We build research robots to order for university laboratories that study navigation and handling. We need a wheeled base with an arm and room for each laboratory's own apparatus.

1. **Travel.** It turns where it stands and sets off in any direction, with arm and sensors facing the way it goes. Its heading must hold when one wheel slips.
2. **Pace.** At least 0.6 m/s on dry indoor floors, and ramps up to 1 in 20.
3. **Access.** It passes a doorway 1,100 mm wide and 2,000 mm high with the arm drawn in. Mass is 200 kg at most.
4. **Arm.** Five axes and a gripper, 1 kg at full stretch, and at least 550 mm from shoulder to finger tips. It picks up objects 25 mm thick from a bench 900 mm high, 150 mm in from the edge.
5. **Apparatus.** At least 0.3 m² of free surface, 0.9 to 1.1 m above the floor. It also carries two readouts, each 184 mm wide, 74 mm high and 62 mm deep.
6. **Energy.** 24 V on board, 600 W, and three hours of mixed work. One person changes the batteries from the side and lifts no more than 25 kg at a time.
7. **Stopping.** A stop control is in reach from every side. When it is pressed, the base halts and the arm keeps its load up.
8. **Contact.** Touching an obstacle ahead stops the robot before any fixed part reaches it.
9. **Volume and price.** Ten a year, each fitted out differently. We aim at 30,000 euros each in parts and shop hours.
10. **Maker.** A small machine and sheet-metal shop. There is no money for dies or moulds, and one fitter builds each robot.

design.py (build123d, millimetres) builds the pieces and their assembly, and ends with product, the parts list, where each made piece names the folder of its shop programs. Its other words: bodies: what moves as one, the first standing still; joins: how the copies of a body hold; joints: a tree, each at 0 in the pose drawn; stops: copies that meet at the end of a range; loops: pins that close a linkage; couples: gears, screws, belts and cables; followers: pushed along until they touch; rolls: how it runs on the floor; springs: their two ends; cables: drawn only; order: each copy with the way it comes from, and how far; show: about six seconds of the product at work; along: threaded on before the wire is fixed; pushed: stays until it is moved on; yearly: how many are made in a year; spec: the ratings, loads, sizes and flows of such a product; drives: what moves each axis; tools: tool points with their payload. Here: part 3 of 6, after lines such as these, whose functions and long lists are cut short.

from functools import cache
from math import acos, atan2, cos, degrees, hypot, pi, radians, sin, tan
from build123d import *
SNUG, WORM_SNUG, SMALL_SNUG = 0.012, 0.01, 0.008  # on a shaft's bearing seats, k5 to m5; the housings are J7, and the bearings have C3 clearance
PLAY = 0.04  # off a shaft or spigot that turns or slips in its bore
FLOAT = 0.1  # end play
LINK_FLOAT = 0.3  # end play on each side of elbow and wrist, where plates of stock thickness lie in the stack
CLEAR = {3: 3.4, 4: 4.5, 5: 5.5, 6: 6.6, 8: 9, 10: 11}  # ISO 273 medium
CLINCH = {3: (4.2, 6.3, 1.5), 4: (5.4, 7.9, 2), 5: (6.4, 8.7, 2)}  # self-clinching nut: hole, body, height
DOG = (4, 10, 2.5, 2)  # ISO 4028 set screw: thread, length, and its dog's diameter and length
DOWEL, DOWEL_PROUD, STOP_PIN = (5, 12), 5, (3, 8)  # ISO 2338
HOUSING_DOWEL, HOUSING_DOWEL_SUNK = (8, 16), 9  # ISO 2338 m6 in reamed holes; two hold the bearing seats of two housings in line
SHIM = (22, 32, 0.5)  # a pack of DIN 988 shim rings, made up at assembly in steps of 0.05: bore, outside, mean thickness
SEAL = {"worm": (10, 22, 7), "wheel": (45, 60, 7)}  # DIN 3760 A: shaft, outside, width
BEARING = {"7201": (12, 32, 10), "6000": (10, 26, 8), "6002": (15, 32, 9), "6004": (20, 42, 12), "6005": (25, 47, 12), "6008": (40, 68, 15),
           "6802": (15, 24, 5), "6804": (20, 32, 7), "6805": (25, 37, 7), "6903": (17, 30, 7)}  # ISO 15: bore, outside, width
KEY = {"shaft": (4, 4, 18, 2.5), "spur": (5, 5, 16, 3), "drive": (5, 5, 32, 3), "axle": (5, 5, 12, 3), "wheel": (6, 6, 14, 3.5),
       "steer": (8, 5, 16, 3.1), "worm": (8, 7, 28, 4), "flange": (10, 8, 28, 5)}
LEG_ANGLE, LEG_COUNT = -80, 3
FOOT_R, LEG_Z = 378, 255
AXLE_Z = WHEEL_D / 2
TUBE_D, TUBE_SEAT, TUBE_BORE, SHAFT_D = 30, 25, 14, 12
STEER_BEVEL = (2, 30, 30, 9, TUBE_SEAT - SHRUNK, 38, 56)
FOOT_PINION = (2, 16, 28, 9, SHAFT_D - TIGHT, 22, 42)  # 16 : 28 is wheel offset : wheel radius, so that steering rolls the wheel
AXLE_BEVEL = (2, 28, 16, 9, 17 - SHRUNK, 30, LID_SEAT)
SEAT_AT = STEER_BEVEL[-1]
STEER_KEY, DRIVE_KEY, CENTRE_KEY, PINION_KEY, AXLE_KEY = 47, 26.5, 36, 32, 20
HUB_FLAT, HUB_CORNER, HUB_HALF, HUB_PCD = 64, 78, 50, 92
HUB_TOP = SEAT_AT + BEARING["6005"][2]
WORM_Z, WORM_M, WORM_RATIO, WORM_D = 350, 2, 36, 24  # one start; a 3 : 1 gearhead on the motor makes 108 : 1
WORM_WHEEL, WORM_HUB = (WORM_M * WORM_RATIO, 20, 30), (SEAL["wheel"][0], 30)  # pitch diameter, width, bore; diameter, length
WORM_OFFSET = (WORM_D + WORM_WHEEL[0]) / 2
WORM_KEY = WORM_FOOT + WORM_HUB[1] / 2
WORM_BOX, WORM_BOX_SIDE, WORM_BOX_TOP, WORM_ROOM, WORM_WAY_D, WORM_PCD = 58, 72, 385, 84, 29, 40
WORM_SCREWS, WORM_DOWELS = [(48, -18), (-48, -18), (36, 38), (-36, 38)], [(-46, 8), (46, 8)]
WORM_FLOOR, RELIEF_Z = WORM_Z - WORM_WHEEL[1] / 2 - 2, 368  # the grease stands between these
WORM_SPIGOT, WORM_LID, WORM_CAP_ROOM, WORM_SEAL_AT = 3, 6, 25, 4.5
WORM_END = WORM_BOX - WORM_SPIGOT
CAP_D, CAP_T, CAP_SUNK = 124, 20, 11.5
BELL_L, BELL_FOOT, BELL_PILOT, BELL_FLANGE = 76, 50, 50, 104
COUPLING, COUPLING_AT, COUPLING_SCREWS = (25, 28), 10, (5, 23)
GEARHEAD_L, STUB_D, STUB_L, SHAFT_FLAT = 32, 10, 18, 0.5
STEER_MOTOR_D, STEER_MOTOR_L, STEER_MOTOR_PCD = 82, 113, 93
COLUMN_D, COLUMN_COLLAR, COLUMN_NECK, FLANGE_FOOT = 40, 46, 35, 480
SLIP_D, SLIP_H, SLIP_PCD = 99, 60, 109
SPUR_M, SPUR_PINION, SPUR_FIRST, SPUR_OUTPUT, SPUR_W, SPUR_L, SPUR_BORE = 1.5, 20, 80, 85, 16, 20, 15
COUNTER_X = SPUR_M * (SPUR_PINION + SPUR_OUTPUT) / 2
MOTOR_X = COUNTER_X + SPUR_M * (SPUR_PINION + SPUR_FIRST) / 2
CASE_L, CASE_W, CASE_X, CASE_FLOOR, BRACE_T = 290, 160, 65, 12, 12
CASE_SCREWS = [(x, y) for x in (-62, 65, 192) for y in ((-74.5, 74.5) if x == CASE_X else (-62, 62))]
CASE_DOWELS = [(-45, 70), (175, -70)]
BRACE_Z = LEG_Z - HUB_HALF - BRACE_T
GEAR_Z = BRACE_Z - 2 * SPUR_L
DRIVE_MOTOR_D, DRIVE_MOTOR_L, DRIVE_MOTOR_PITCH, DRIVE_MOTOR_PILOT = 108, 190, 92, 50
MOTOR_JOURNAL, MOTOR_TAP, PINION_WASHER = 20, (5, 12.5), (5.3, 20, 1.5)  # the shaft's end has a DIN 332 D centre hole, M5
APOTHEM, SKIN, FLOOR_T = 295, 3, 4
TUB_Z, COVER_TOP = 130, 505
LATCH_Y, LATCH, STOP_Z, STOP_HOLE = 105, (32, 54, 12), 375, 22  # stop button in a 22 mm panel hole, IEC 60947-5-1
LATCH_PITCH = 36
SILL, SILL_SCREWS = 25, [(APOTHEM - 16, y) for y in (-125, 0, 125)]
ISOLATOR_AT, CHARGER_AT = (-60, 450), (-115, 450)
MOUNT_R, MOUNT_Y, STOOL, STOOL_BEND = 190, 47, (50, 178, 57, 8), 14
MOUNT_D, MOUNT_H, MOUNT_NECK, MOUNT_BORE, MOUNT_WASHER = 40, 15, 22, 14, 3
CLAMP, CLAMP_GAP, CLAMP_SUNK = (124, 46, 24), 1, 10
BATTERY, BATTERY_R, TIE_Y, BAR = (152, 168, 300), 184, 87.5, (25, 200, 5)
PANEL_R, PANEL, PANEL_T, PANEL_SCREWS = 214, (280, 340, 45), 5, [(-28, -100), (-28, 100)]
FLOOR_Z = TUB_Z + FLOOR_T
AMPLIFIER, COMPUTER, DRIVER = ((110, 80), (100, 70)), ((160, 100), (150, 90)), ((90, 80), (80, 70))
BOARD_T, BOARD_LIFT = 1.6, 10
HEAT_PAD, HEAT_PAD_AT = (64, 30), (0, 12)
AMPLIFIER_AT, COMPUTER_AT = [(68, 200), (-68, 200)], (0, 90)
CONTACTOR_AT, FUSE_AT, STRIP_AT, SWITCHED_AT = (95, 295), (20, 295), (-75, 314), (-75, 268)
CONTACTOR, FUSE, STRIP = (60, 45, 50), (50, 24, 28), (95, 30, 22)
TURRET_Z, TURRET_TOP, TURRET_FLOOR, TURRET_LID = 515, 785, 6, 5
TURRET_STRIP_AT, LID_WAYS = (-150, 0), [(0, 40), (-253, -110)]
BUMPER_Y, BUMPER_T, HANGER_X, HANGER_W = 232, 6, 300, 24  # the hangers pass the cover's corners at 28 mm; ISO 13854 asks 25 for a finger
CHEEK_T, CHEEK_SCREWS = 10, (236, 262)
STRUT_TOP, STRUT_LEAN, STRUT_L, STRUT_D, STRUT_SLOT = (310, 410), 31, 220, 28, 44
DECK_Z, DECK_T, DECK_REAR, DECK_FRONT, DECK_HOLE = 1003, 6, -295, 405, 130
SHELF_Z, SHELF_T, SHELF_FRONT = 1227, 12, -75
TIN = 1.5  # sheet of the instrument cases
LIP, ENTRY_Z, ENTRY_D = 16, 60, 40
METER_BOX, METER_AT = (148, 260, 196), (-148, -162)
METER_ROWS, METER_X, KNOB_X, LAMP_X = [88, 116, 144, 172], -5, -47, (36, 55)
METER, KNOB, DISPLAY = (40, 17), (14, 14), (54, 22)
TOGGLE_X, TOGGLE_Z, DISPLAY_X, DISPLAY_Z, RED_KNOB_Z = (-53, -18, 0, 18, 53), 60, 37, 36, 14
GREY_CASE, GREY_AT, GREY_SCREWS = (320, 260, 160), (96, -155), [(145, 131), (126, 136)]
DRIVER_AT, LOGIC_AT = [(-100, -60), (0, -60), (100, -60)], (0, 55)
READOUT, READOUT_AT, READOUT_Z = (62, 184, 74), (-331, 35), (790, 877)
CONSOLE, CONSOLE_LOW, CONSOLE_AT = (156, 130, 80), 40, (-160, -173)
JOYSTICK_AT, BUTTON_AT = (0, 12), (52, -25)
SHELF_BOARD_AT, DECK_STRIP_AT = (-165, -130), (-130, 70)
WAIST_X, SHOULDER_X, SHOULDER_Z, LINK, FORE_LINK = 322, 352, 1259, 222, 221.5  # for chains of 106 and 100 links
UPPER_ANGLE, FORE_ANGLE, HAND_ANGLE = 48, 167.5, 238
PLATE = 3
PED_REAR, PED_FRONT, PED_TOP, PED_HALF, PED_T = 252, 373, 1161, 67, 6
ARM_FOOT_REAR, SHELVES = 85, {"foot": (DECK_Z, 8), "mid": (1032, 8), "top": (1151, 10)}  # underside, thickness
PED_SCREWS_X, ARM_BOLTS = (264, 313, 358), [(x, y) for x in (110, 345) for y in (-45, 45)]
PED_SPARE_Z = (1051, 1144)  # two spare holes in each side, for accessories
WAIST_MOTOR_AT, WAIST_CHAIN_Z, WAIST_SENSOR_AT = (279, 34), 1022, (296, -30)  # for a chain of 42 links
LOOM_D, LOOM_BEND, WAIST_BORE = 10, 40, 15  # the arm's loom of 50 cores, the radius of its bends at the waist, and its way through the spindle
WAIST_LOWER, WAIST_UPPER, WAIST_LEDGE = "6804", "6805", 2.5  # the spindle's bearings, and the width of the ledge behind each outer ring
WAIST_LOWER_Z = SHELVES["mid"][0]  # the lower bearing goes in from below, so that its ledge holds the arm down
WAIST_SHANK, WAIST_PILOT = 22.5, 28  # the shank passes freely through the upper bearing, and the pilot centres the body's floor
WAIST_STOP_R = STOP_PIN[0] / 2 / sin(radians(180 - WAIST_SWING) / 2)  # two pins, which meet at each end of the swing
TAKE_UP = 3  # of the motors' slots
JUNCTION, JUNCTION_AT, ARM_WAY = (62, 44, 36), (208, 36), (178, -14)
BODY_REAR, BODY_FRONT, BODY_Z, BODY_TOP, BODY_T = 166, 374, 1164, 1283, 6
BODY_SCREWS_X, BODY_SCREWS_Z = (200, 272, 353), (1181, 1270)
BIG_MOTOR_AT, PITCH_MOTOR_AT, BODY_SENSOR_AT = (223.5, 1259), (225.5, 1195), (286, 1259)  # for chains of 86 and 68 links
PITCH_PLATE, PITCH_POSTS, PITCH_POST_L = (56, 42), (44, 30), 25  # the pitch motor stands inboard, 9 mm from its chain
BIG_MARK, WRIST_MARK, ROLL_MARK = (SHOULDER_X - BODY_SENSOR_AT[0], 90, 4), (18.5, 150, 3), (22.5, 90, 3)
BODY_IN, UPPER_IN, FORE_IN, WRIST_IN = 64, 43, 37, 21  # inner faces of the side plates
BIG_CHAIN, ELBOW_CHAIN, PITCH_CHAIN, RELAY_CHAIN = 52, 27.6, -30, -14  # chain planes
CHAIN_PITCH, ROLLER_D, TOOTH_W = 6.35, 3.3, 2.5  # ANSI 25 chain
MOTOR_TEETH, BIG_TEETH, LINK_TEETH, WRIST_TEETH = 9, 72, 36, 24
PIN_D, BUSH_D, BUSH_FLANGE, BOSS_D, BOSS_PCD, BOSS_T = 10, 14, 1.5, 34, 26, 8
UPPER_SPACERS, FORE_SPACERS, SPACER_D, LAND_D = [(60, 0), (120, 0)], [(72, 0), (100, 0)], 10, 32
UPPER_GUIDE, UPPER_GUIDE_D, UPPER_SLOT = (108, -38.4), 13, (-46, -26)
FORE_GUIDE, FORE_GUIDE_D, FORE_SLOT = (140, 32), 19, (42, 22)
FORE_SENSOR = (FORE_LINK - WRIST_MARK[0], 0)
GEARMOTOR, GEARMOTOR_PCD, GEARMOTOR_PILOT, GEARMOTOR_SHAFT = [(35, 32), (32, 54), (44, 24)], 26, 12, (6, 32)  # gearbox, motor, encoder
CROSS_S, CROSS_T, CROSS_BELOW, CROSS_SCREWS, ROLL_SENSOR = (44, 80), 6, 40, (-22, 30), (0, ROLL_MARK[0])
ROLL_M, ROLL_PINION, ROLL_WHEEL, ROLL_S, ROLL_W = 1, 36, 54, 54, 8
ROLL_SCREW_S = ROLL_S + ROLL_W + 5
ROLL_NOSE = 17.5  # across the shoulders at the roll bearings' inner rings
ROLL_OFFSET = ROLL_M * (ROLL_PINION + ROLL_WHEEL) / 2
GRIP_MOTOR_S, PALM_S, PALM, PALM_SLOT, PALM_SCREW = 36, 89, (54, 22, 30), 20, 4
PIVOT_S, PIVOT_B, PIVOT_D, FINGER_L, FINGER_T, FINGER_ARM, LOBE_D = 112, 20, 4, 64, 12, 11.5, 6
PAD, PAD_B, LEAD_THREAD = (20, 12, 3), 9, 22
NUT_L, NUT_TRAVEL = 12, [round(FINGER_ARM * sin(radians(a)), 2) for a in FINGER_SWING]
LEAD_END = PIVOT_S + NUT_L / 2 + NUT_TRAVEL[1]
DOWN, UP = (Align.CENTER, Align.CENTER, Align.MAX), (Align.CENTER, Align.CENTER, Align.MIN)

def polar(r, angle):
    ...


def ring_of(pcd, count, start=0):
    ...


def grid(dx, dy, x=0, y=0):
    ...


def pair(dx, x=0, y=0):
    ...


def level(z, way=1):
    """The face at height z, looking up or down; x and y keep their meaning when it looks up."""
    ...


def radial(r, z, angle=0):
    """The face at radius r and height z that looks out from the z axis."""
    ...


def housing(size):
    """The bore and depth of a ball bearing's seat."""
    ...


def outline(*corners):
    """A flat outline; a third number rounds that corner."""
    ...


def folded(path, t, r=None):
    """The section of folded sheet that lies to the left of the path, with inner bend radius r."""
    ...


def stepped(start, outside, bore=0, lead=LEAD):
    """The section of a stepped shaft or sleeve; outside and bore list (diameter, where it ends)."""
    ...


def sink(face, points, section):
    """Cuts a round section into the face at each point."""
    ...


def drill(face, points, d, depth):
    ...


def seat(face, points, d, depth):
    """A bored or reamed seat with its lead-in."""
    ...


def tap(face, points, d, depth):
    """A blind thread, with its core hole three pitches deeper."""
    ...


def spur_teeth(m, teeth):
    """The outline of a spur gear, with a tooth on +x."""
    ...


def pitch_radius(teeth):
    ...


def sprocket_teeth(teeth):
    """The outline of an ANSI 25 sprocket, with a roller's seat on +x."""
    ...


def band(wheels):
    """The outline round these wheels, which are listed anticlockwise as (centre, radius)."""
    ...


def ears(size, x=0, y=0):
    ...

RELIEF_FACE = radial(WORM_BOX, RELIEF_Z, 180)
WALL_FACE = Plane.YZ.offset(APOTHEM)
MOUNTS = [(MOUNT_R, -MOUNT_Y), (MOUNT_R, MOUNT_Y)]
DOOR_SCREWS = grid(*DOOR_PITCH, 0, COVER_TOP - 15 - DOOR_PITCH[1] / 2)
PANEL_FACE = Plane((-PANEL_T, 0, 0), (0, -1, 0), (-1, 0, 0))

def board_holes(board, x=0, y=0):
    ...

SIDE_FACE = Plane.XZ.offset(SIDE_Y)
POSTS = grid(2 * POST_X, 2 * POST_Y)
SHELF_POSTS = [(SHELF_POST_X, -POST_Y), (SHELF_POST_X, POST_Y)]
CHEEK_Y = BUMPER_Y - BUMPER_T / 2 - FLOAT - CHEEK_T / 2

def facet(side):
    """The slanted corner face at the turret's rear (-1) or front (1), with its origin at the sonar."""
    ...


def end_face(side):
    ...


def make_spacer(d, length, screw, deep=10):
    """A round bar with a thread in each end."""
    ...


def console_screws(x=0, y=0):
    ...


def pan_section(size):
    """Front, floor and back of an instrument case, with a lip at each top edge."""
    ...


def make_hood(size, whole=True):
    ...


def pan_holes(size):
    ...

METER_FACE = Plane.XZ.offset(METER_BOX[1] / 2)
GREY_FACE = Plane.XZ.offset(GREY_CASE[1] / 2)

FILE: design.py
METERS, KNOBS = [(METER_X, z) for z in METER_ROWS], [(KNOB_X, z) for z in METER_ROWS]
LAMPS, TOGGLES = [(x, z) for x in LAMP_X for z in METER_ROWS] + [(TOGGLE_X[0], RED_KNOB_Z)], [(x, TOGGLE_Z) for x in TOGGLE_X]
DISPLAYS = pair(2 * DISPLAY_X, 0, DISPLAY_Z)


def make_meter_panel():
    with BuildPart() as p:
        extrude(pan_section(METER_BOX), METER_BOX[0] / 2 - 2 * TIN, both=True)
        with BuildSketch(METER_FACE):
            for places, cutout in ((METERS, METER), (KNOBS, KNOB), (DISPLAYS, DISPLAY)):
                with Locations(*places):
                    Rectangle(*cutout)
        extrude(amount=-TIN, mode=Mode.SUBTRACT)
        drill(METER_FACE, LAMPS, 5.2, TIN)
        drill(METER_FACE, TOGGLES, 6.2, TIN)
        drill(METER_FACE, [(0, RED_KNOB_Z)], 10.2, TIN)
        pan_holes(METER_BOX)
    return p.part


def make_meter_hood():
    return make_hood(METER_BOX, whole=False)  # too deep for the brake in one: two halves meet on top


def case_pillars():
    return [q for at in DRIVER_AT for q in board_holes(DRIVER, *at)] + board_holes(COMPUTER, *LOGIC_AT)


def make_controller_pan():
    with BuildPart() as p:
        extrude(pan_section(GREY_CASE), GREY_CASE[0] / 2 - 2 * TIN, both=True)
        drill(GREY_FACE, GREY_SCREWS, CLINCH[3][0], TIN)
        drill(level(TIN), case_pillars(), CLEAR[3], TIN)
        pan_holes(GREY_CASE)
    return p.part


def make_controller_hood():
    return make_hood(GREY_CASE)


def make_readout_bracket():
    """y runs away from the readouts."""
    high = READOUT_Z[1] + READOUT[2] - TURRET_TOP
    with BuildPart() as p:
        extrude(Plane.YZ * folded([(0, high), (0, 0), (22, 0)], TIN), 22, both=True)
        drill(level(TIN), pair(24, 0, 14), CLEAR[4], TIN)
        drill(Plane.XZ, [q for z in READOUT_Z for q in pair(24, 0, z + READOUT[2] / 2 - TURRET_TOP)], CLEAR[4], TIN)
    return p.part


CONSOLE_SLOPE = degrees(atan2(CONSOLE[2] - CONSOLE_LOW, CONSOLE[0]))
CONSOLE_FACE = Plane((0, 0, (CONSOLE[2] + CONSOLE_LOW) / 2), (cos(radians(CONSOLE_SLOPE)), 0, sin(radians(CONSOLE_SLOPE))), (-sin(radians(CONSOLE_SLOPE)), 0, cos(radians(CONSOLE_SLOPE))))


def make_console_pan():
    """The floor and the two blue sides of the joystick console."""
    x, y = CONSOLE[0] / 2, CONSOLE[1] / 2
    with BuildPart() as p:
        extrude(Plane.YZ * folded([(-y, CONSOLE[2]), (-y, 0), (y, 0), (y, CONSOLE[2])], TIN), x, both=True)
        extrude(Plane.XZ * outline((-x, -1), (x, -1), (x, CONSOLE[2], 3), (-x, CONSOLE_LOW, 3)), y, both=True, mode=Mode.INTERSECT)
        drill(level(TIN), console_screws(), CLEAR[3], TIN)
    return p.part


def make_console_top():
    x = CONSOLE[0] / 2
    with BuildPart() as p:
        path = [(x - LIP, TIN), (x, TIN), (x, CONSOLE[2]), (-x, CONSOLE_LOW), (-x, TIN), (LIP - x, TIN)]
        extrude(Plane.XZ * folded(path, TIN), CONSOLE[1] / 2 - 2 * TIN, both=True)
        drill(level(2 * TIN), console_screws(), CLINCH[3][0], TIN)
        drill(CONSOLE_FACE, [JOYSTICK_AT, BUTTON_AT], STOP_HOLE + 0.3, TIN)
        drill(Plane.YZ.offset(x), [(0, 30)], 12, TIN)  # cable entry
    return p.part


# ======================================================================= arm: pedestal and body
PED_IN = PED_HALF - PED_T
MOTOR_SCREWS = ring_of(GEARMOTOR_PCD, 4, 45)
BOSS_SCREWS = ring_of(BOSS_PCD, 6)
FRONT_SCREWS_Z = (1051, 1140)


def moved(points, at):
    return [(x + at[0], y + at[1]) for x, y in points]


def run(start, end):
    """Length and direction of a chain's run."""
    return hypot(end[0] - start[0], end[1] - start[1]), degrees(atan2(end[1] - start[1], end[0] - start[0]))


WAIST_RUN, BIG_RUN, PITCH_RUN = run((WAIST_X, 0), WAIST_MOTOR_AT), run((SHOULDER_X, SHOULDER_Z), BIG_MOTOR_AT), run((SHOULDER_X, SHOULDER_Z), PITCH_MOTOR_AT)


def motor_slots(face, at, t, angle=0):
    """For a gearmotor's pilot and screws: it slides along its chain, to tension it."""
    with BuildSketch(face) as s:
        with Locations(at):
            SlotCenterToCenter(TAKE_UP, GEARMOTOR_PILOT + 0.2, angle)
        with Locations(*moved(MOTOR_SCREWS, at)):
            SlotCenterToCenter(TAKE_UP, CLEAR[3], angle)
    extrude(s.sketch, -t, mode=Mode.SUBTRACT)


def edge(y):
    """The edge face of a plate at y, looking outward; its x is the robot's."""
    return Plane((0, y, 0), (1, 0, 0), (0, 1 if y > 0 else -1, 0))


def edge_taps(half, xs, z, screw, deep):
    for side in (-1, 1):
        tap(edge(side * half), [(x, -side * z) for x in xs], screw, deep)


def pedestal_plate(name, rear):
    z, t = SHELVES[name]
    front = PED_FRONT if name != "mid" else PED_FRONT - PED_T
    extrude(level(z) * outline((rear, -PED_IN), (front, -PED_IN), (front, PED_IN), (rear, PED_IN)), t)
    edge_taps(PED_IN, PED_SCREWS_X, z + t / 2, 4, 8)
    return level(z + t), t


def make_arm_foot():
    with BuildPart() as p:
        top, t = pedestal_plate("foot", ARM_FOOT_REAR)
        drill(top, ARM_BOLTS, 6, t)
        drill(top, [(WAIST_X, 0), WAIST_MOTOR_AT, ARM_WAY], 20, t)
        drill(top, ears(JUNCTION, *JUNCTION_AT), 4, t)
    return p.part

def ledge_bore(size):
    """The way through the ledge that a waist bearing lies against."""
    return BEARING[size][1] - 2 * WAIST_LEDGE


def make_motor_shelf():
    with BuildPart() as p:
        top, t = pedestal_plate("mid", PED_REAR)
        seat(level(WAIST_LOWER_Z, -1), [(WAIST_X, 0)], *housing(WAIST_LOWER))
        drill(top, [(WAIST_X, 0)], ledge_bore(WAIST_LOWER), t)
        motor_slots(top, WAIST_MOTOR_AT, t, WAIST_RUN[1])
    return p.part


def make_pedestal_top():
    with BuildPart() as p:
        top, t = pedestal_plate("top", PED_REAR)
        seat(top, [(WAIST_X, 0)], *housing(WAIST_UPPER))
        drill(top, [(WAIST_X, 0)], ledge_bore(WAIST_UPPER), t)
        drill(top, [WAIST_SENSOR_AT], 5, t)
        drill(top, [(WAIST_X, WAIST_STOP_R)], STOP_PIN[0], t)
    return p.part


PED_SCREWS = [(x, z + t / 2) for z, t in SHELVES.values() for x in PED_SCREWS_X] + [(PED_FRONT - PED_T / 2, z) for z in FRONT_SCREWS_Z]


def make_pedestal_side():
    """x and y are the robot's x and z."""
    with BuildPart() as p:
        extrude(outline((PED_REAR, DECK_Z), (PED_FRONT + 3, DECK_Z), (PED_FRONT + 3, PED_TOP), (PED_REAR, PED_TOP)), PED_T)
        drill(level(PED_T), PED_SCREWS[:-2] + [(PED_SCREWS_X[1], z) for z in PED_SPARE_Z], CLEAR[4], PED_T)
        drill(level(PED_T), PED_SCREWS[-2:], CLEAR[3], PED_T)
    return p.part


def make_pedestal_front():
    with BuildPart() as p:
        extrude(Plane.YZ.offset(PED_FRONT - PED_T) * outline((-PED_IN, sum(SHELVES["foot"])), (PED_IN, sum(SHELVES["foot"])), (PED_IN, SHELVES["top"][0]), (-PED_IN, SHELVES["top"][0])), PED_T)
        for z in FRONT_SCREWS_Z:
            edge_taps(PED_IN, [PED_FRONT - PED_T / 2], z, 3, 8)
    return p.part


WAIST_HUB_Z = WAIST_CHAIN_Z - TOOTH_W / 2 - BOSS_T
WAIST_PCD, WAIST_NOSE, WAIST_HUB_D, WAIST_HUB_PCD = 36, 23, 44, 32


def dog_hole(z, angle, size="6802"):
    """Through one wall of a hollow spindle's journal for this bearing, for the dog of a hub's set screw."""
    drill(radial(BEARING[size][0] / 2 + FLOAT, z, angle), [(0, 0)], DOG[2], BEARING[size][0] / 2)


def make_waist_spindle():
    """Hollow, for the arm's loom: the bore is chamfered at both mouths and deburred at the cross hole, and the hub's dog ends within the wall."""
    floor = BODY_Z + BODY_T
    with BuildPart() as p:
        revolve(stepped(WAIST_HUB_Z, [(BEARING[WAIST_LOWER][0] + SNUG, WAIST_LOWER_Z + BEARING[WAIST_LOWER][2]), (WAIST_SHANK, SHELVES["top"][0] - 10), (BEARING[WAIST_UPPER][0] + SNUG, PED_TOP),
                                      (WAIST_PILOT - FLOAT, floor), (46, floor + 5)], WAIST_BORE), Axis.Z)
        drill(level(floor + 5), ring_of(WAIST_PCD, 4, 45), CLEAR[4], 5)
        dog_hole(WAIST_HUB_Z + BOSS_T / 2, 180, WAIST_LOWER)
    return p.part


def make_waist_hub():
    """Pressed on the spindle, and driven by a set screw's dog; the sprocket sits on its nose."""
    with BuildPart() as p:
        revolve(stepped(0, [(WAIST_HUB_D, BOSS_T), (WAIST_NOSE - PLAY, WAIST_LOWER_Z - WAIST_HUB_Z)], BEARING[WAIST_LOWER][0]), Axis.Z)
        drill(level(BOSS_T), ring_of(WAIST_HUB_PCD, 3), 4, BOSS_T)
        drill(radial(WAIST_HUB_D / 2, BOSS_T / 2, 180), [(0, 0)], DOG[0], WAIST_HUB_D / 2)
    return p.part


def make_body_floor():
    top = level(BODY_Z + BODY_T)
    with BuildPart() as p:
        extrude(top * outline((BODY_REAR, -BODY_IN), (BODY_FRONT, -BODY_IN), (BODY_FRONT, BODY_IN), (BODY_REAR, BODY_IN)), -BODY_T)
        drill(top, [(WAIST_X, 0)], WAIST_PILOT, BODY_T)
        drill(top, moved(ring_of(WAIST_PCD, 4, 45), (WAIST_X, 0)), 4, BODY_T)
        drill(top, [WAIST_SENSOR_AT], 6, BODY_T)  # the waist's home mark
        drill(top, [(WAIST_X, -WAIST_STOP_R)], STOP_PIN[0], BODY_T)
        edge_taps(BODY_IN, BODY_SCREWS_X, BODY_Z + BODY_T / 2, 3, 8)
    return p.part


def make_body_back():
    face = Plane.YZ.offset(BODY_REAR + BODY_T)
    with BuildPart() as p:
        extrude(face * outline((-BODY_IN, BODY_Z + BODY_T), (BODY_IN, BODY_Z + BODY_T), (BODY_IN, BODY_TOP), (-BODY_IN, BODY_TOP)), -BODY_T)
        drill(face, [(0, BIG_MOTOR_AT[1]), (0, PITCH_MOTOR_AT[1])], 26, BODY_T)
        for z in BODY_SCREWS_Z:
            edge_taps(BODY_IN, [BODY_REAR + BODY_T / 2], z, 3, 8)
    return p.part


BODY_SCREWS = [(x, BODY_Z + BODY_T / 2) for x in BODY_SCREWS_X] + [(BODY_REAR + BODY_T / 2, z) for z in BODY_SCREWS_Z]


def body_side():
    """x and y are the robot's x and z."""
    with BuildSketch() as s:
        add(outline((BODY_REAR - 2, BODY_Z - 2, 2), (BODY_FRONT, BODY_Z - 2, 2), (BODY_FRONT, BODY_TOP, 12), (BODY_REAR - 2, BODY_TOP, 2)))
        add(outline((306, 1190, 8), (360, 1188, 6), (360, 1238, 8)), mode=Mode.SUBTRACT)
        with Locations(Location((288, 1199), -55), Location((190, 1256), 90)):
            SlotOverall(22, 8, mode=Mode.SUBTRACT)
    extrude(s.sketch, PLATE)
    motor_slots(level(PLATE), BIG_MOTOR_AT, PLATE)
    drill(level(PLATE), [(SHOULDER_X, SHOULDER_Z)], BUSH_D, PLATE)
    drill(level(PLATE), BODY_SCREWS, CLEAR[3], PLATE)
    drill(level(PLATE), [BODY_SENSOR_AT], 5, PLATE)


def make_body_side():
    with BuildPart() as p:
        body_side()
        motor_slots(level(PLATE), PITCH_MOTOR_AT, PLATE)
    return p.part


def make_far_body_side():
    """The pitch motor passes through it."""
    with BuildPart() as p:
        body_side()
        with BuildSketch(), Locations(PITCH_MOTOR_AT):
            SlotCenterToCenter(TAKE_UP, GEARMOTOR[0][0] + 2)
        extrude(amount=PLATE, mode=Mode.SUBTRACT)
        drill(level(PLATE), grid(*PITCH_POSTS, *PITCH_MOTOR_AT), CLEAR[4], PLATE)
    return p.part


def make_pitch_motor_plate():
    with BuildPart() as p:
        with BuildSketch():
            RectangleRounded(*PITCH_PLATE, 5)
        extrude(amount=PLATE)
        motor_slots(level(PLATE), (0, 0), PLATE)
        drill(level(PLATE), grid(*PITCH_POSTS), CLEAR[4], PLATE)
    return p.part


# ======================================================================= arm: shafts, hubs, sprockets and links
def make_joint_shaft(half, pins):
    with BuildPart() as p:
        add(make_spacer(PIN_D - PLAY, 2 * half, 5))
        drill(Plane.XZ.offset(PIN_D / 2), [(0, z) for z in pins], 3, PIN_D)
    return p.part


ELBOW_HUB_Z = ELBOW_CHAIN + TOOTH_W / 2 + BOSS_T / 2  # middles of the pinned hubs
BIG_HUB_Z = -BIG_CHAIN - TOOTH_W / 2 - BOSS_T / 2
SHOULDER_HALF, ELBOW_HALF, WRIST_HALF = BODY_IN + PLATE + BUSH_FLANGE + FLOAT, UPPER_IN + PLATE + LINK_FLOAT, FORE_IN + PLATE + LINK_FLOAT
IDLER_Z, IDLER_HALF = (PITCH_CHAIN + RELAY_CHAIN) / 2, FORE_IN - BUSH_FLANGE - FLOAT + (PITCH_CHAIN + RELAY_CHAIN) / 2


def make_shoulder_shaft():
    return make_joint_shaft(SHOULDER_HALF, (ELBOW_HUB_Z, BIG_HUB_Z))


def make_elbow_shaft():
    return make_joint_shaft(ELBOW_HALF, (ELBOW_HUB_Z,))


def make_boss(start, low, high, end, bore=PIN_D):
    """A hub with six threads in its flange, and a pilot each side for a sprocket or a plate."""
    with BuildPart() as p:
        revolve(stepped(start, [(BUSH_D - PLAY, low), (BOSS_D, high), (BUSH_D - PLAY, end)], bore), Axis.Z)
        drill(level(high), BOSS_SCREWS, 4, high - low)
    return p.part


def make_pinned_hub():
    with BuildPart() as p:
        add(make_boss(-BOSS_T / 2 - 2.5, -BOSS_T / 2, BOSS_T / 2, UPPER_IN - BUSH_FLANGE - FLOAT - ELBOW_HUB_Z))
        drill(Plane.XZ.offset(BOSS_D / 2), [(0, 0)], 3, BOSS_D)
    return p.part


def make_shoulder_hub():
    """Joins the upper arm to its large sprocket, and turns on the shoulder shaft."""
    return make_boss(UPPER_IN - BUSH_FLANGE, UPPER_IN + PLATE, BIG_CHAIN - TOOTH_W / 2, BODY_IN - FLOAT)


def make_idler_hub():
    half = (RELAY_CHAIN - PITCH_CHAIN - TOOTH_W) / 2
    return make_boss(-IDLER_HALF, -half, half, IDLER_HALF)


def make_trunnion():
    with BuildPart() as p:
        revolve(stepped(WRIST_IN, [(BUSH_D - PLAY, WRIST_IN + PLATE), (BOSS_D, -PITCH_CHAIN - TOOTH_W / 2), (BUSH_D - PLAY, FORE_IN - BUSH_FLANGE - LINK_FLOAT), (PIN_D - PLAY, WRIST_HALF)]), Axis.Z)
        tap(level(WRIST_HALF), [(0, 0)], 5, 10)
        drill(level(-PITCH_CHAIN), BOSS_SCREWS, 4, BOSS_T)
    return p.part


def make_sleeve(start, end):
    with BuildPart() as p:
        revolve(stepped(start, [(BUSH_D, end)], PIN_D + 0.2, 0.3), Axis.Z)
    return p.part


def make_idler_sleeve():
    return make_sleeve(IDLER_Z + IDLER_HALF + FLOAT, ELBOW_HUB_Z - BOSS_T / 2 - 2.5)


def make_idler_ring():
    return make_sleeve(BUSH_FLANGE - UPPER_IN + FLOAT, IDLER_Z - IDLER_HALF - FLOAT)


def boss_holes(z, t, at=(0, 0), bore=BUSH_D, pcd=BOSS_PCD):
    drill(level(z), [at], bore, t)
    drill(level(z), moved(ring_of(pcd, 6), at), CLEAR[4], t)


def make_sprocket(teeth, bore=BUSH_D, pcd=BOSS_PCD, spokes=0, mark=None):
    with BuildPart() as p:
        extrude(sprocket_teeth(teeth), TOOTH_W / 2, both=True)
        if spokes:
            with BuildSketch() as windows:
                Circle(pitch_radius(teeth) - 9)
                Circle(22, mode=Mode.SUBTRACT)
                with PolarLocations(0, spokes, 30):
                    Rectangle(pitch_radius(teeth), 8, align=(Align.MIN, Align.CENTER), mode=Mode.SUBTRACT)
                fillet(windows.vertices(), 4)
            extrude(amount=TOOTH_W, both=True, mode=Mode.SUBTRACT)
        boss_holes(TOOTH_W / 2, TOOTH_W, bore=bore, pcd=pcd)
        if mark:
            drill(level(TOOTH_W / 2), [polar(*mark[:2])], mark[2], TOOTH_W)
    return p.part


def make_large_sprocket():
    return make_sprocket(BIG_TEETH, spokes=6, mark=BIG_MARK)


def make_link_sprocket():
    return make_sprocket(LINK_TEETH)


def make_waist_sprocket():
    return make_sprocket(LINK_TEETH, WAIST_NOSE, WAIST_HUB_PCD)


def make_wrist_sprocket():
    return make_sprocket(WRIST_TEETH, mark=WRIST_MARK)


def make_link_plate(length, root_r, tip_r, guide_x, slot, spacers, windows):
    side = 1 if slot[0] > 0 else -1
    with BuildPart() as p:
        with BuildSketch():
            add(band([(Vector(0, 0), root_r), (Vector(length, 0), tip_r)]))
            add(outline((guide_x - 70, 0), (guide_x + 70, 0), (guide_x, slot[0] + side * 10, 8)))
            for corners in windows:
                add(outline(*[(x, y, 3) for x, y in corners]), mode=Mode.SUBTRACT)
            with Locations(spacers[-1]):
                Circle(LAND_D / 2)
            with Locations((guide_x, sum(slot) / 2)):
                SlotCenterToCenter(abs(slot[1] - slot[0]), CLEAR[4], 90, mode=Mode.SUBTRACT)
        extrude(amount=PLATE)
        boss_holes(PLATE, PLATE)
        drill(level(PLATE), [(length, 0)], BUSH_D, PLATE)
        drill(level(PLATE), spacers, CLEAR[4], PLATE)
    return p.part


def make_upper_arm_plate():
    windows = [[(26, -16), (50, -17), (50, 17), (26, 16)], [(70, -19), (109, -20), (109, 4), (70, -4)], [(70, 3), (109, 11), (109, 21), (70, 19)],
               [(131, -22), (188, -24), (188, -16), (131, -2)], [(131, 6), (188, -8), (188, 24), (131, 22)]]
    return make_link_plate(LINK, 25, 34, UPPER_GUIDE[0], UPPER_SLOT, UPPER_SPACERS, windows)


def make_forearm_plate():
    windows = [[(28, -16), (62, -15), (62, 15), (28, 16)], [(112, -13), (152, -13), (152, 6), (112, 13)], [(160, -13), (190, -12), (190, 12), (160, 12)]]
    with BuildPart() as p:
        add(make_link_plate(FORE_LINK, 25, 18, FORE_GUIDE[0], FORE_SLOT, FORE_SPACERS, windows))
        drill(level(PLATE), [FORE_SENSOR], 5, PLATE)
    return p.part


def make_upper_arm_spacer():
    return make_spacer(SPACER_D, 2 * UPPER_IN, 4)


def make_forearm_spacer():
    return make_spacer(SPACER_D, 2 * FORE_IN, 4)


def make_guide(d, length):
    """A round block of acetal that takes up a chain's slack."""
    with BuildPart() as p:
        revolve(stepped(0, [(d, length)]), Axis.Z)
        drill(level(length), [(0, 0)], 4, length)
    return p.part


def make_elbow_chain_guide():
    return make_guide(UPPER_GUIDE_D, UPPER_IN - ELBOW_CHAIN + 5)


def make_relay_chain_guide():
    return make_guide(UPPER_GUIDE_D, UPPER_IN + RELAY_CHAIN + 5)


def make_wrist_chain_guide():
    return make_guide(FORE_GUIDE_D, FORE_IN + PITCH_CHAIN + 4)


# ======================================================================= hand; s runs from the wrist's axis toward the finger tips
WRIST_SCREWS = [(s + CROSS_T / 2, y) for s in CROSS_S for y in CROSS_SCREWS]


def make_wrist_plate():
    end = CROSS_S[1] + CROSS_T + 2
    with BuildPart() as p:
        with BuildSketch():
            add(outline((-19, -19, 16), (20, -29, 10), (end, -29, 3), (end, CROSS_BELOW, 3), (18, CROSS_BELOW, 10), (-19, 19, 16)))
            add(outline((CROSS_S[0] + 8, -21, 2), (CROSS_S[1] - 3, -21, 2), (CROSS_S[1] - 3, 24, 2), (CROSS_S[0] + 8, 24, 2)), mode=Mode.SUBTRACT)
            add(outline((24, -14, 3), (39, -14, 3), (39, 30, 3), (24, 30, 3)), mode=Mode.SUBTRACT)
        extrude(amount=PLATE)
        boss_holes(PLATE, PLATE)
        drill(level(PLATE), WRIST_SCREWS, CLEAR[3], PLATE)
    return p.part


def make_cross_plate():
    """z runs along the hand from the plate's outer face, x across the wrist, and -y toward the roll motor."""
    outer = level(0, -1)
    with BuildPart() as p:
        extrude(outline((-WRIST_IN, CROSS_BELOW), (-WRIST_IN, -ROLL_OFFSET - 19, 18), (WRIST_IN, -ROLL_OFFSET - 19, 18), (WRIST_IN, CROSS_BELOW)), CROSS_T)
        seat(outer, [(0, 0)], *housing("6802"))
        drill(level(CROSS_T), [(0, 0)], 20, CROSS_T)
        drill(level(CROSS_T), [(0, -ROLL_OFFSET)], GEARMOTOR_PILOT, CROSS_T)
        drill(level(CROSS_T), moved(MOTOR_SCREWS, (0, -ROLL_OFFSET)), CLEAR[3], CROSS_T)
        drill(level(CROSS_T), [ROLL_SENSOR], 5, CROSS_T)
        for side in (-1, 1):
            tap(Plane((side * WRIST_IN, 0, CROSS_T / 2), (0, 1, 0), (side, 0, 0)), [(y, 0) for y in CROSS_SCREWS], 3, 6)
    return p.part


def make_roll_spindle():
    """Carries the gripper's motor behind, and the palm in front."""
    flange = GRIP_MOTOR_S + 6
    with BuildPart() as p:
        revolve(stepped(GRIP_MOTOR_S, [(GEARMOTOR[0][0], flange), (ROLL_NOSE, CROSS_S[0]), (BEARING["6802"][0] + SNUG, PALM_S + 7)], [(GEARMOTOR_PILOT, GRIP_MOTOR_S + 3), (10.5, PALM_S + 7)]), Axis.Z)
        drill(level(flange), MOTOR_SCREWS, CLEAR[3], 6)
        dog_hole(ROLL_SCREW_S, 0)
        dog_hole(PALM_S + PALM_SCREW, 90)
    return p.part


def make_roll_gear(teeth, bore, start, wall, screw):
    hub, end = bore + 2 * wall, ROLL_SCREW_S + 5
    with BuildPart() as p:
        extrude(level(ROLL_S) * spur_teeth(ROLL_M, teeth), ROLL_W)
        revolve(stepped(start, [(ROLL_NOSE, ROLL_S + 1), (hub, end)] if start < ROLL_S else [(hub, end)]), Axis.Z)
        seat(level(end), [(0, 0)], bore, end - start)
        drill(radial(hub / 2, ROLL_SCREW_S), [(0, 0)], screw, hub / 2)
    return p.part


def make_roll_pinion():
    return make_roll_gear(ROLL_PINION, GEARMOTOR_SHAFT[0], ROLL_S, 5, 3)


def make_roll_wheel():
    with BuildPart() as p:
        add(make_roll_gear(ROLL_WHEEL, BEARING["6802"][0], CROSS_S[0] + BEARING["6802"][2], 8, DOG[0]))
        drill(level(ROLL_S + ROLL_W), [polar(*ROLL_MARK[:2])], ROLL_MARK[2], ROLL_W)
    return p.part


def make_lead_screw():
    """Bonded on the gripper motor's shaft with retaining compound; while it grips, its shoulder bears on the palm."""
    start = GRIP_MOTOR_S + 16
    with BuildPart() as p:
        revolve(stepped(start, [(10, PALM_S + 7 - FLOAT), (6, LEAD_END)]), Axis.Z)
        tap(level(LEAD_END), [(0, 0)], 3, 8)
        seat(level(start, -1), [(0, 0)], GEARMOTOR_SHAFT[0] + FLOAT, GEARMOTOR_SHAFT[1] - 13)
    return p.part


def make_palm():
    """z runs along the hand, and the fingers open along x. Its nose passes a push on the hand to the front bearing's inner ring."""
    width, thick, length = PALM
    nose = CROSS_S[1] + CROSS_T + FLOAT
    with BuildPart() as p:
        with BuildSketch(level(PALM_S)):
            RectangleRounded(width, thick, 2)
        extrude(amount=length)
        with BuildSketch(level(nose)):
            Circle(ROLL_NOSE / 2)
        extrude(amount=PALM_S - nose)
        with Locations((0, 0, PALM_S + length)):
            Box(width, FINGER_T + FLOAT, PALM_SLOT, align=DOWN, mode=Mode.SUBTRACT)
        seat(level(nose, -1), [(0, 0)], BEARING["6802"][0], PALM_S + 7 - nose)
        drill(level(PALM_S, -1), [(0, 0)], CLEAR[6], length - PALM_SLOT)
        drill(Plane.XZ.offset(thick / 2), pair(2 * PIVOT_B, 0, PIVOT_S), PIVOT_D, thick)
        sink(radial(width / 2, PALM_S + PALM_SCREW), [(0, 0)], stepped(-width / 2, [(DOG[0], -10), (CLEAR[4], 0)], lead=0))
    return p.part


def make_finger_nut():
    """x runs along the hand; each finger's lobe lies in a slot."""
    with BuildPart() as p:
        with BuildSketch(level(-FINGER_T / 2)):
            Rectangle(NUT_L, 2 * (PIVOT_B - 8))
            with Locations((0, -PIVOT_B + 5), (0, PIVOT_B - 5)):
                RectangleRounded(LOBE_D + 0.06, 20, 2.2, mode=Mode.SUBTRACT)
        extrude(amount=FINGER_T)
        drill(Plane.YZ.offset(NUT_L / 2), [(0, 0)], 6, NUT_L)
    return p.part


def make_finger():
    """Round its pivot; x runs toward the tip and y outward."""
    inner = PAD_B - PIVOT_B
    with BuildPart() as p:
        with BuildSketch(level(-FINGER_T / 2)) as s:
            add(outline((-6.5, 6.5, 6), (-6.5, -5, 2), (-2, -6, 2.2), (-2, -FINGER_ARM), (2, -FINGER_ARM), (2, -5.5, 2.2), (10, -5.5, 3), (15, inner, 3),
                        (FINGER_L, inner), (FINGER_L, 1, 7), (14, 7, 20)))
            with Locations((0, -FINGER_ARM)):
                Circle(LOBE_D / 2)
            fillet([v for v in s.vertices() if abs(abs(v.X) - 2) < 0.01 and -FINGER_ARM < v.Y < 2.5 - FINGER_ARM], 2.2)
        extrude(amount=FINGER_T)
        drill(level(FINGER_T / 2), [(0, 0)], PIVOT_D + FLOAT, FINGER_T)
    return p.part


def make_finger_pad():
    with BuildPart() as p:
        Box(*PAD, align=UP)
    return p.part


# ======================================================================= where everything stands
FLIP = Rot(180, 0, 0)  # turns z round and keeps x
HERE = Location()


def at(frames, points, z=0, turn=HERE):
    """A place at each point of each frame."""
    return [f * Pos(x, y, z) * turn for f in (frames if isinstance(frames, list) else [frames]) for x, y in points]


def up(frames, *heights, turn=HERE):
    return [f * Pos(0, 0, z) * turn for f in (frames if isinstance(frames, list) else [frames]) for z in heights]


def keys(frames, d, key, *heights, angle=0):
    return up(frames, *heights, turn=Rot(0, 0, angle) * Pos(d / 2 - KEY[key][3], 0))


def both_ends(frames, length, inset=0):
    return [f * end for f in frames for end in (Pos(0, 0, inset), Pos(0, 0, length - inset) * FLIP)]


def on_cheeks(point, z, turn=HERE):
    """A place on each of the bumper's cheeks, z out from the face that its hanger lies on."""
    return [Pos(point[0], side * (CHEEK_Y + CHEEK_T / 2 + z), point[1]) * Rot(-90 * side, 0, 0) * turn for side in (-1, 1)]


def both_sides(frame, points, half):
    """Screw heads on the near and the far face."""
    return at(frame, points, half) + at(frame, points, -half, FLIP)


LEG_ANGLES = [LEG_ANGLE + 120 * k for k in range(LEG_COUNT)]
LEGS = [Rot(0, 0, a) for a in LEG_ANGLES]
CHASSIS, STEERING, CASE = LEGS[0], LEGS[1], Rot(0, 0, LEG_ANGLE + 60)
ALONG = [leg * Pos(0, 0, LEG_Z) * Rot(0, 90, 0) for leg in LEGS]
TUBES = [leg * Rot(0, 0, (LEG_ANGLE + 90 + 180 / STEER_BEVEL[1]) % (360 / STEER_BEVEL[1])) for leg in ALONG]
KNEES = [leg * Pos(FOOT_R, 0, LEG_Z) for leg in LEGS]
FEET = [Pos(*polar(FOOT_R, a), AXLE_Z) for a in LEG_ANGLES]
BOXES = [foot * Rot(90, 0, 0) for foot in FEET]
UPRIGHTS = [foot * leg for foot, leg in zip(FEET, LEGS)]
AXLES = [foot * Rot(-90, 0, 0) * Rot(0, 0, ((a + 90) * FOOT_PINION[1] + 180) / AXLE_BEVEL[1]) for foot, a in zip(FEET, LEG_ANGLES)]
RISE, RING_W = LEG_Z - AXLE_Z, BEARING["6005"][2]
WALLS = [leg * WALL_FACE.location for leg in LEGS]
DOORS = [leg * Rot(0, 0, 60) * WALL_FACE.location for leg in LEGS]
CLAMPS = [leg * Plane.YZ.offset(MOUNT_R).location * Pos(0, LEG_Z) for leg in LEGS]
BAYS = [CHASSIS * Rot(0, 0, a) * Pos(BATTERY_R, 0, FLOOR_Z) for a in (180, 300)]
TIES = [(0, -TIE_Y), (0, TIE_Y)]
WORM = STEERING * Pos(0, -WORM_OFFSET, WORM_Z) * Rot(0, 90, 0)
COUNTER_TURN = 180 / SPUR_PINION - 120 * SPUR_OUTPUT / SPUR_PINION
DRIVE = CASE * Pos(0, 0, GEAR_Z) * Rot(0, 0, 120)
COUNTER = CASE * Pos(COUNTER_X, 0, GEAR_Z) * Rot(0, 0, COUNTER_TURN)
DRIVE_MOTOR = CASE * Pos(MOTOR_X, 0, BRACE_Z + BRACE_T)
ARMATURE = DRIVE_MOTOR * Rot(0, 0, 180 / SPUR_PINION - COUNTER_TURN * SPUR_FIRST / SPUR_PINION)
ELECTRICS = CASE * Pos(PANEL_R, 0, FLOOR_Z) * Rot(0, 0, 180)
RACK = ELECTRICS * PANEL_FACE.location
CAP_TOP = WORM_BOX_TOP + CAP_T
COLUMN = Rot(0, 0, 90)
HALVES = [HERE, Rot(0, 0, 180)]
SIDES = [half * SIDE_FACE.location for half in HALVES]
FACETS = [half * facet(side).location for half in HALVES for side in (-1, 1)]
ENDS = [end_face(side).location for side in (-1, 1)]
SIDE = Rot(90, 0, 0)  # x stays, y is up, z points to the near side
BUMPERS = [Pos(0, y, 0) * SIDE for y in (-BUMPER_Y, BUMPER_Y)]
CHEEKS = [Pos(0, y, 0) * SIDE for y in (-CHEEK_Y, CHEEK_Y)]
STRUTS = [Pos(STRUT_TOP[0], side * BUMPER_Y, STRUT_TOP[1]) * Rot(0, 180 - STRUT_LEAN, 0) * Rot(0, 0, 90 + 90 * side) for side in (-1, 1)]
METER_CASE, CONTROLLER, STICK_BOX = Pos(*METER_AT, TURRET_TOP), Pos(*GREY_AT, TURRET_TOP), Pos(*CONSOLE_AT, SHELF_Z)
DIALS = METER_CASE * METER_FACE.location
BRACKETS = [Pos(*READOUT_AT, TURRET_TOP) * half * Pos(0, READOUT[1] / 2) for half in HALVES]
UNDER_SHELF = Pos(*SHELF_BOARD_AT, SHELF_Z - SHELF_T) * FLIP
AMPLIFIERS = at(RACK, AMPLIFIER_AT, BOARD_LIFT)
COMPUTERS = [RACK * Pos(*COMPUTER_AT, BOARD_LIFT), CONTROLLER * Pos(*LOGIC_AT, TIN + BOARD_LIFT), UNDER_SHELF * Pos(0, 0, BOARD_LIFT)]
DRIVERS = at(CONTROLLER, DRIVER_AT, TIN + BOARD_LIFT)
BOARD_HOLES = at(AMPLIFIERS, board_holes(AMPLIFIER)) + at(COMPUTERS, board_holes(COMPUTER)) + at(DRIVERS, board_holes(DRIVER))
INSIDE = TURRET_Z + TURRET_FLOOR
STRIPS = [RACK * Pos(*STRIP_AT), Pos(*TURRET_STRIP_AT, INSIDE), Pos(*DECK_STRIP_AT, DECK_Z), RACK * Pos(*SWITCHED_AT)]
ALL_POSTS, HIGH_POSTS = POSTS + SHELF_POSTS, POSTS[:2] + SHELF_POSTS
DECK_UNDER = DECK_Z - DECK_T

ELBOW_ANGLE, WRIST_ANGLE = FORE_ANGLE - UPPER_ANGLE, HAND_ANGLE - FORE_ANGLE
SHOULDER = SIDE * Pos(SHOULDER_X, SHOULDER_Z)
UPPER = SHOULDER * Rot(0, 0, UPPER_ANGLE)
ELBOW = UPPER * Pos(LINK, 0)
FORE = ELBOW * Rot(0, 0, ELBOW_ANGLE)
HAND = FORE * Pos(FORE_LINK, 0) * Rot(0, 0, WRIST_ANGLE)
ROLL = HAND * Rot(0, 90, 0)
PALM_AT = ROLL * Rot(0, 0, 90)
FINGERS = [HAND * side * Pos(PIVOT_S, PIVOT_B) for side in (HERE, FLIP)]
IDLERS = [UPPER, ELBOW]
PINNED = [UPPER * Pos(0, 0, ELBOW_HUB_Z), UPPER * Pos(0, 0, BIG_HUB_Z), FORE * Pos(0, 0, ELBOW_HUB_Z)]
BODY_OUT, EVEN, ODD, TOOTH = BODY_IN + PLATE, BOSS_SCREWS[::2], BOSS_SCREWS[1::2], TOOTH_W / 2
PITCH_MOUNT = SIDE * Pos(*PITCH_MOTOR_AT, PITCH_POST_L - BODY_IN)
# Waist, shoulder, elbow, wrist pitch, wrist roll and gripper
MOTORS = [Pos(*WAIST_MOTOR_AT, sum(SHELVES["mid"])) * FLIP, SIDE * Pos(*BIG_MOTOR_AT, BODY_OUT) * FLIP, SIDE * Pos(*BIG_MOTOR_AT, -BODY_OUT),
          PITCH_MOUNT, ROLL * Pos(0, -ROLL_OFFSET, CROSS_S[0]), ROLL * Pos(0, 0, GRIP_MOTOR_S)]

MOTOR_SPROCKETS = [Pos(*WAIST_MOTOR_AT, WAIST_CHAIN_Z) * FLIP, SIDE * Pos(*BIG_MOTOR_AT, BIG_CHAIN) * FLIP, SIDE * Pos(*BIG_MOTOR_AT, -BIG_CHAIN),
                   SIDE * Pos(*PITCH_MOTOR_AT, PITCH_CHAIN)]
OUTWARD = Rot(0, 90, 0)  # a set screw's head toward +x
DOG_PROUD = SNUG / 2 + DOG[1] - DOG[3]  # how far a dog screw stands out from its journal
COUPLER = WORM * Pos(0, 0, WORM_BOX + COUPLING_AT)
LATCH_SCREWS = grid(2 * LATCH_Y, LATCH_PITCH, 0, LEG_Z)
SILLS = [leg * Rot(0, 0, 60) for leg in LEGS]
STOOL_TOP = FLOOR_Z + STOOL[2]
MOUNT_FOOT = STOOL_TOP - STOOL[3] - MOUNT_H

PLACES = {
    # Chassis
    "Tub floor": [CHASSIS],
    "Tub wall": LEGS,
    "Tub door": SILLS,
    "Sill nut": at(SILLS, SILL_SCREWS, FLOOR_Z + SKIN),
    "Sill screw": at(SILLS, SILL_SCREWS, TUB_Z, FLIP),
    "Well wall": at(LEGS, [(FOOT_R, 0)]),
    "Well roof": at(LEGS, [(FOOT_R, 0)]),
    "Rim strip": [leg * Rot(0, 0, 60) * Plane.YZ.offset(APOTHEM - 2 * SKIN).location * Pos(0, LEG_Z) for leg in LEGS],
    "Mount stool": at(LEGS, [(MOUNT_R, 0)], FLOOR_Z),
    "Battery tray": BAYS,
    # The tub rests on the lower rubbers, which hang on the clamps' screws; the upper ones take the rebound
    "Rubber mount": at(LEGS, MOUNTS, STOOL_TOP) + at(LEGS, MOUNTS, STOOL_TOP - STOOL[3], FLIP),
    "Mount sleeve": at(LEGS, MOUNTS, MOUNT_FOOT),
    "Mount washer": at(LEGS, MOUNTS, STOOL_TOP + MOUNT_H) + at(LEGS, MOUNTS, MOUNT_FOOT, FLIP),
    "Mount nut": at(LEGS, MOUNTS, MOUNT_FOOT - MOUNT_WASHER, FLIP),
    "Leg clamp": [clamp * Rot(0, 0, a) for clamp in CLAMPS for a in (180, 0)],
    "Clamp screw": at(LEGS, MOUNTS, LEG_Z + CLAMP[1] - CLAMP_SUNK),
    "Battery": up(BAYS, SKIN),
    "Battery bar": up(BAYS, SKIN + BATTERY[2]),
    "Battery rod": at(BAYS, TIES, 319),
    "Battery nut": at(BAYS, TIES, -FLOOR_T, FLIP) + at(BAYS, TIES, SKIN + BATTERY[2] + BAR[2]),
    "Electronics panel": [ELECTRICS],
    "Panel screw": at(ELECTRICS, PANEL_SCREWS, -FLOOR_T, FLIP),
    "Amplifier board": AMPLIFIERS,
    "Heat pad": at(AMPLIFIERS, [HEAT_PAD_AT], -BOARD_LIFT),
    "Computer board": COMPUTERS,
    "Driver board": DRIVERS[:2],
    "Hand board": DRIVERS[2:],
    "Board pillar": up(BOARD_HOLES, -BOARD_LIFT),
    "Board screw": up(BOARD_HOLES, BOARD_T),
    "Contactor": at(RACK, [CONTACTOR_AT]),
    "Main fuse": at(RACK, [FUSE_AT]),
    "Terminal strip": STRIPS,
    "Unit screw": at(RACK, ears(CONTACTOR, *CONTACTOR_AT) + ears(FUSE, *FUSE_AT), 3) + at(STRIPS[::3], ears(STRIP), 3),
    "Cover wall": LEGS[::2],
    "Switch wall": LEGS[1:2],
    "Cover top": [CHASSIS],
    "Door lug": at(DOORS, DOOR_SCREWS, -SKIN),
    "Door": DOORS,
    "Door screw": at(DOORS, DOOR_SCREWS),
    "Stop button": at(WALLS, [(0, STOP_Z)]),
    "Isolator": at(WALLS[1], [ISOLATOR_AT]),
    "Charging socket": at(WALLS[1], [CHARGER_AT]),
    "Button nut": at(WALLS, [(0, STOP_Z)], -SKIN, FLIP) + at(STICK_BOX * CONSOLE_FACE.location, [JOYSTICK_AT, BUTTON_AT], -TIN, FLIP) + at(WALLS[1], [ISOLATOR_AT, CHARGER_AT], -SKIN, FLIP),
    "Cover latch": at(WALLS, pair(2 * LATCH_Y, 0, LEG_Z)),
    "Latch screw": at(WALLS, LATCH_SCREWS, 5),
    "Latch nut": at(WALLS, LATCH_SCREWS, -SKIN, FLIP),
    # Central housing and steering
    "Central housing": up(STEERING, LEG_Z),
    "Column bearing": up(HERE, LEG_Z + SEAT_AT),
    "Column": [HERE],
    "Column gear": up(COLUMN, LEG_Z),
    "Column key": keys(COLUMN, TUBE_SEAT, "steer", LEG_Z + STEER_KEY),
    "Wide key": keys(COLUMN, WORM_WHEEL[2], "worm", WORM_KEY),
    "Flange key": keys(COLUMN, COLUMN_NECK, "flange", (FLANGE_FOOT + TURRET_Z) / 2),
    "Worm wheel": up(COLUMN, WORM_Z),
    "Column spacer": [HERE],
    "Worm": [WORM],
    "Steering housing": [STEERING],
    "Steering dowel": at(STEERING, WORM_DOWELS, LEG_Z + HUB_TOP - HOUSING_DOWEL_SUNK),
    "Wheel seal": up(HERE, WORM_FLOOR - SEAL["wheel"][2]),
    "Worm seal": up(WORM, WORM_BOX + WORM_SEAL_AT, turn=FLIP),
    "Grease nipple": up(WORM, -WORM_BOX - WORM_LID, turn=FLIP),
    "Relief valve": [STEERING * RELIEF_FACE.location],
    "Worm shim": up(WORM, -WORM_END, turn=FLIP),
    "Worm bearing": up(WORM, -WORM_END, WORM_END - BEARING["7201"][2]),
    "Worm cap": up(WORM, -WORM_BOX, turn=FLIP),
    "Motor bell": up(WORM, WORM_BOX),
    "Worm screw": both_sides(WORM, ring_of(WORM_PCD, 4, 45), WORM_BOX + WORM_LID),
    "Coupling": [COUPLER],
    "Coupling screw": [COUPLER * radial(STUB_D / 2 - SHAFT_FLAT + 6, z, 180).location for z in COUPLING_SCREWS],
    "Steering motor": up(WORM, WORM_BOX + BELL_L),
    "Steering armature": up(WORM, WORM_BOX + BELL_L),
    "Steering motor screw": at(WORM, ring_of(STEER_MOTOR_PCD, 4, 45), WORM_BOX + BELL_L + 6),
    "Column cap": up(STEERING, WORM_BOX_TOP),
    "Cap bearing": up(HERE, CAP_TOP - BEARING["6008"][2]),
    "Cap screw": at(STEERING, WORM_SCREWS, CAP_TOP - CAP_SUNK),
    "Slip ring stator": up(STEERING, CAP_TOP),
    "Slip ring rotor": up(HERE, CAP_TOP),
    "Slip ring screw": at(STEERING, ring_of(SLIP_PCD, 3, 90), CAP_TOP + 4),
    "Turret flange": [COLUMN],
    "Column washer": up(HERE, TURRET_Z),
    "Column screw": up(HERE, TURRET_Z + 4),
    # Drive
    "Brace": up(CASE, BRACE_Z),
    "Brace screw": at(CASE, ring_of(HUB_PCD, 6, 30), BRACE_Z + 6.5, FLIP),
    "Gear case": up(CASE, BRACE_Z),
    "Case screw": at(CASE, CASE_SCREWS, GEAR_Z - CASE_FLOOR, FLIP),
    "Case dowel": at(CASE, CASE_DOWELS, BRACE_Z - HOUSING_DOWEL_SUNK),
    "Reducer shim": up(DRIVE, -BEARING["6002"][2] - FLOAT - SHIM[2]),
    "Countershaft shim": up(COUNTER, -BEARING["6002"][2] - FLOAT - SHIM[2]),
    "Reducer bearing": up(DRIVE, 2 * SPUR_L, -BEARING["6002"][2]) + up(COUNTER, 2 * SPUR_L),
    "Countershaft bearing": up(COUNTER, -BEARING["6002"][2]),
    "Drive shaft": [DRIVE],
    "Countershaft": [COUNTER],
    "Output wheel": [DRIVE],
    "First wheel": up(COUNTER, SPUR_L),
    "Drive pinion": [COUNTER, ARMATURE * Pos(0, 0, -BRACE_T - SPUR_L)],
    "Reducer key": keys(COUNTER, SPUR_BORE, "spur", SPUR_L / 2, 1.5 * SPUR_L) + keys(ARMATURE, SPUR_BORE, "spur", -BRACE_T - SPUR_L / 2),
    "Centre gear": up(DRIVE, LEG_Z - GEAR_Z, turn=FLIP),
    "Drive key": keys(DRIVE, SPUR_BORE, "drive", SPUR_L, LEG_Z - GEAR_Z - CENTRE_KEY),
    "Drive motor": [DRIVE_MOTOR],
    "Drive armature": [ARMATURE],
    "Pinion washer": up(ARMATURE, -BRACE_T - SPUR_L, turn=FLIP),
    "Pinion screw": up(ARMATURE, -BRACE_T - SPUR_L - PINION_WASHER[2], turn=FLIP),
    "Drive motor screw": at(DRIVE_MOTOR, grid(DRIVE_MOTOR_PITCH, DRIVE_MOTOR_PITCH), 10),
    # Legs
    "Leg": ALONG,
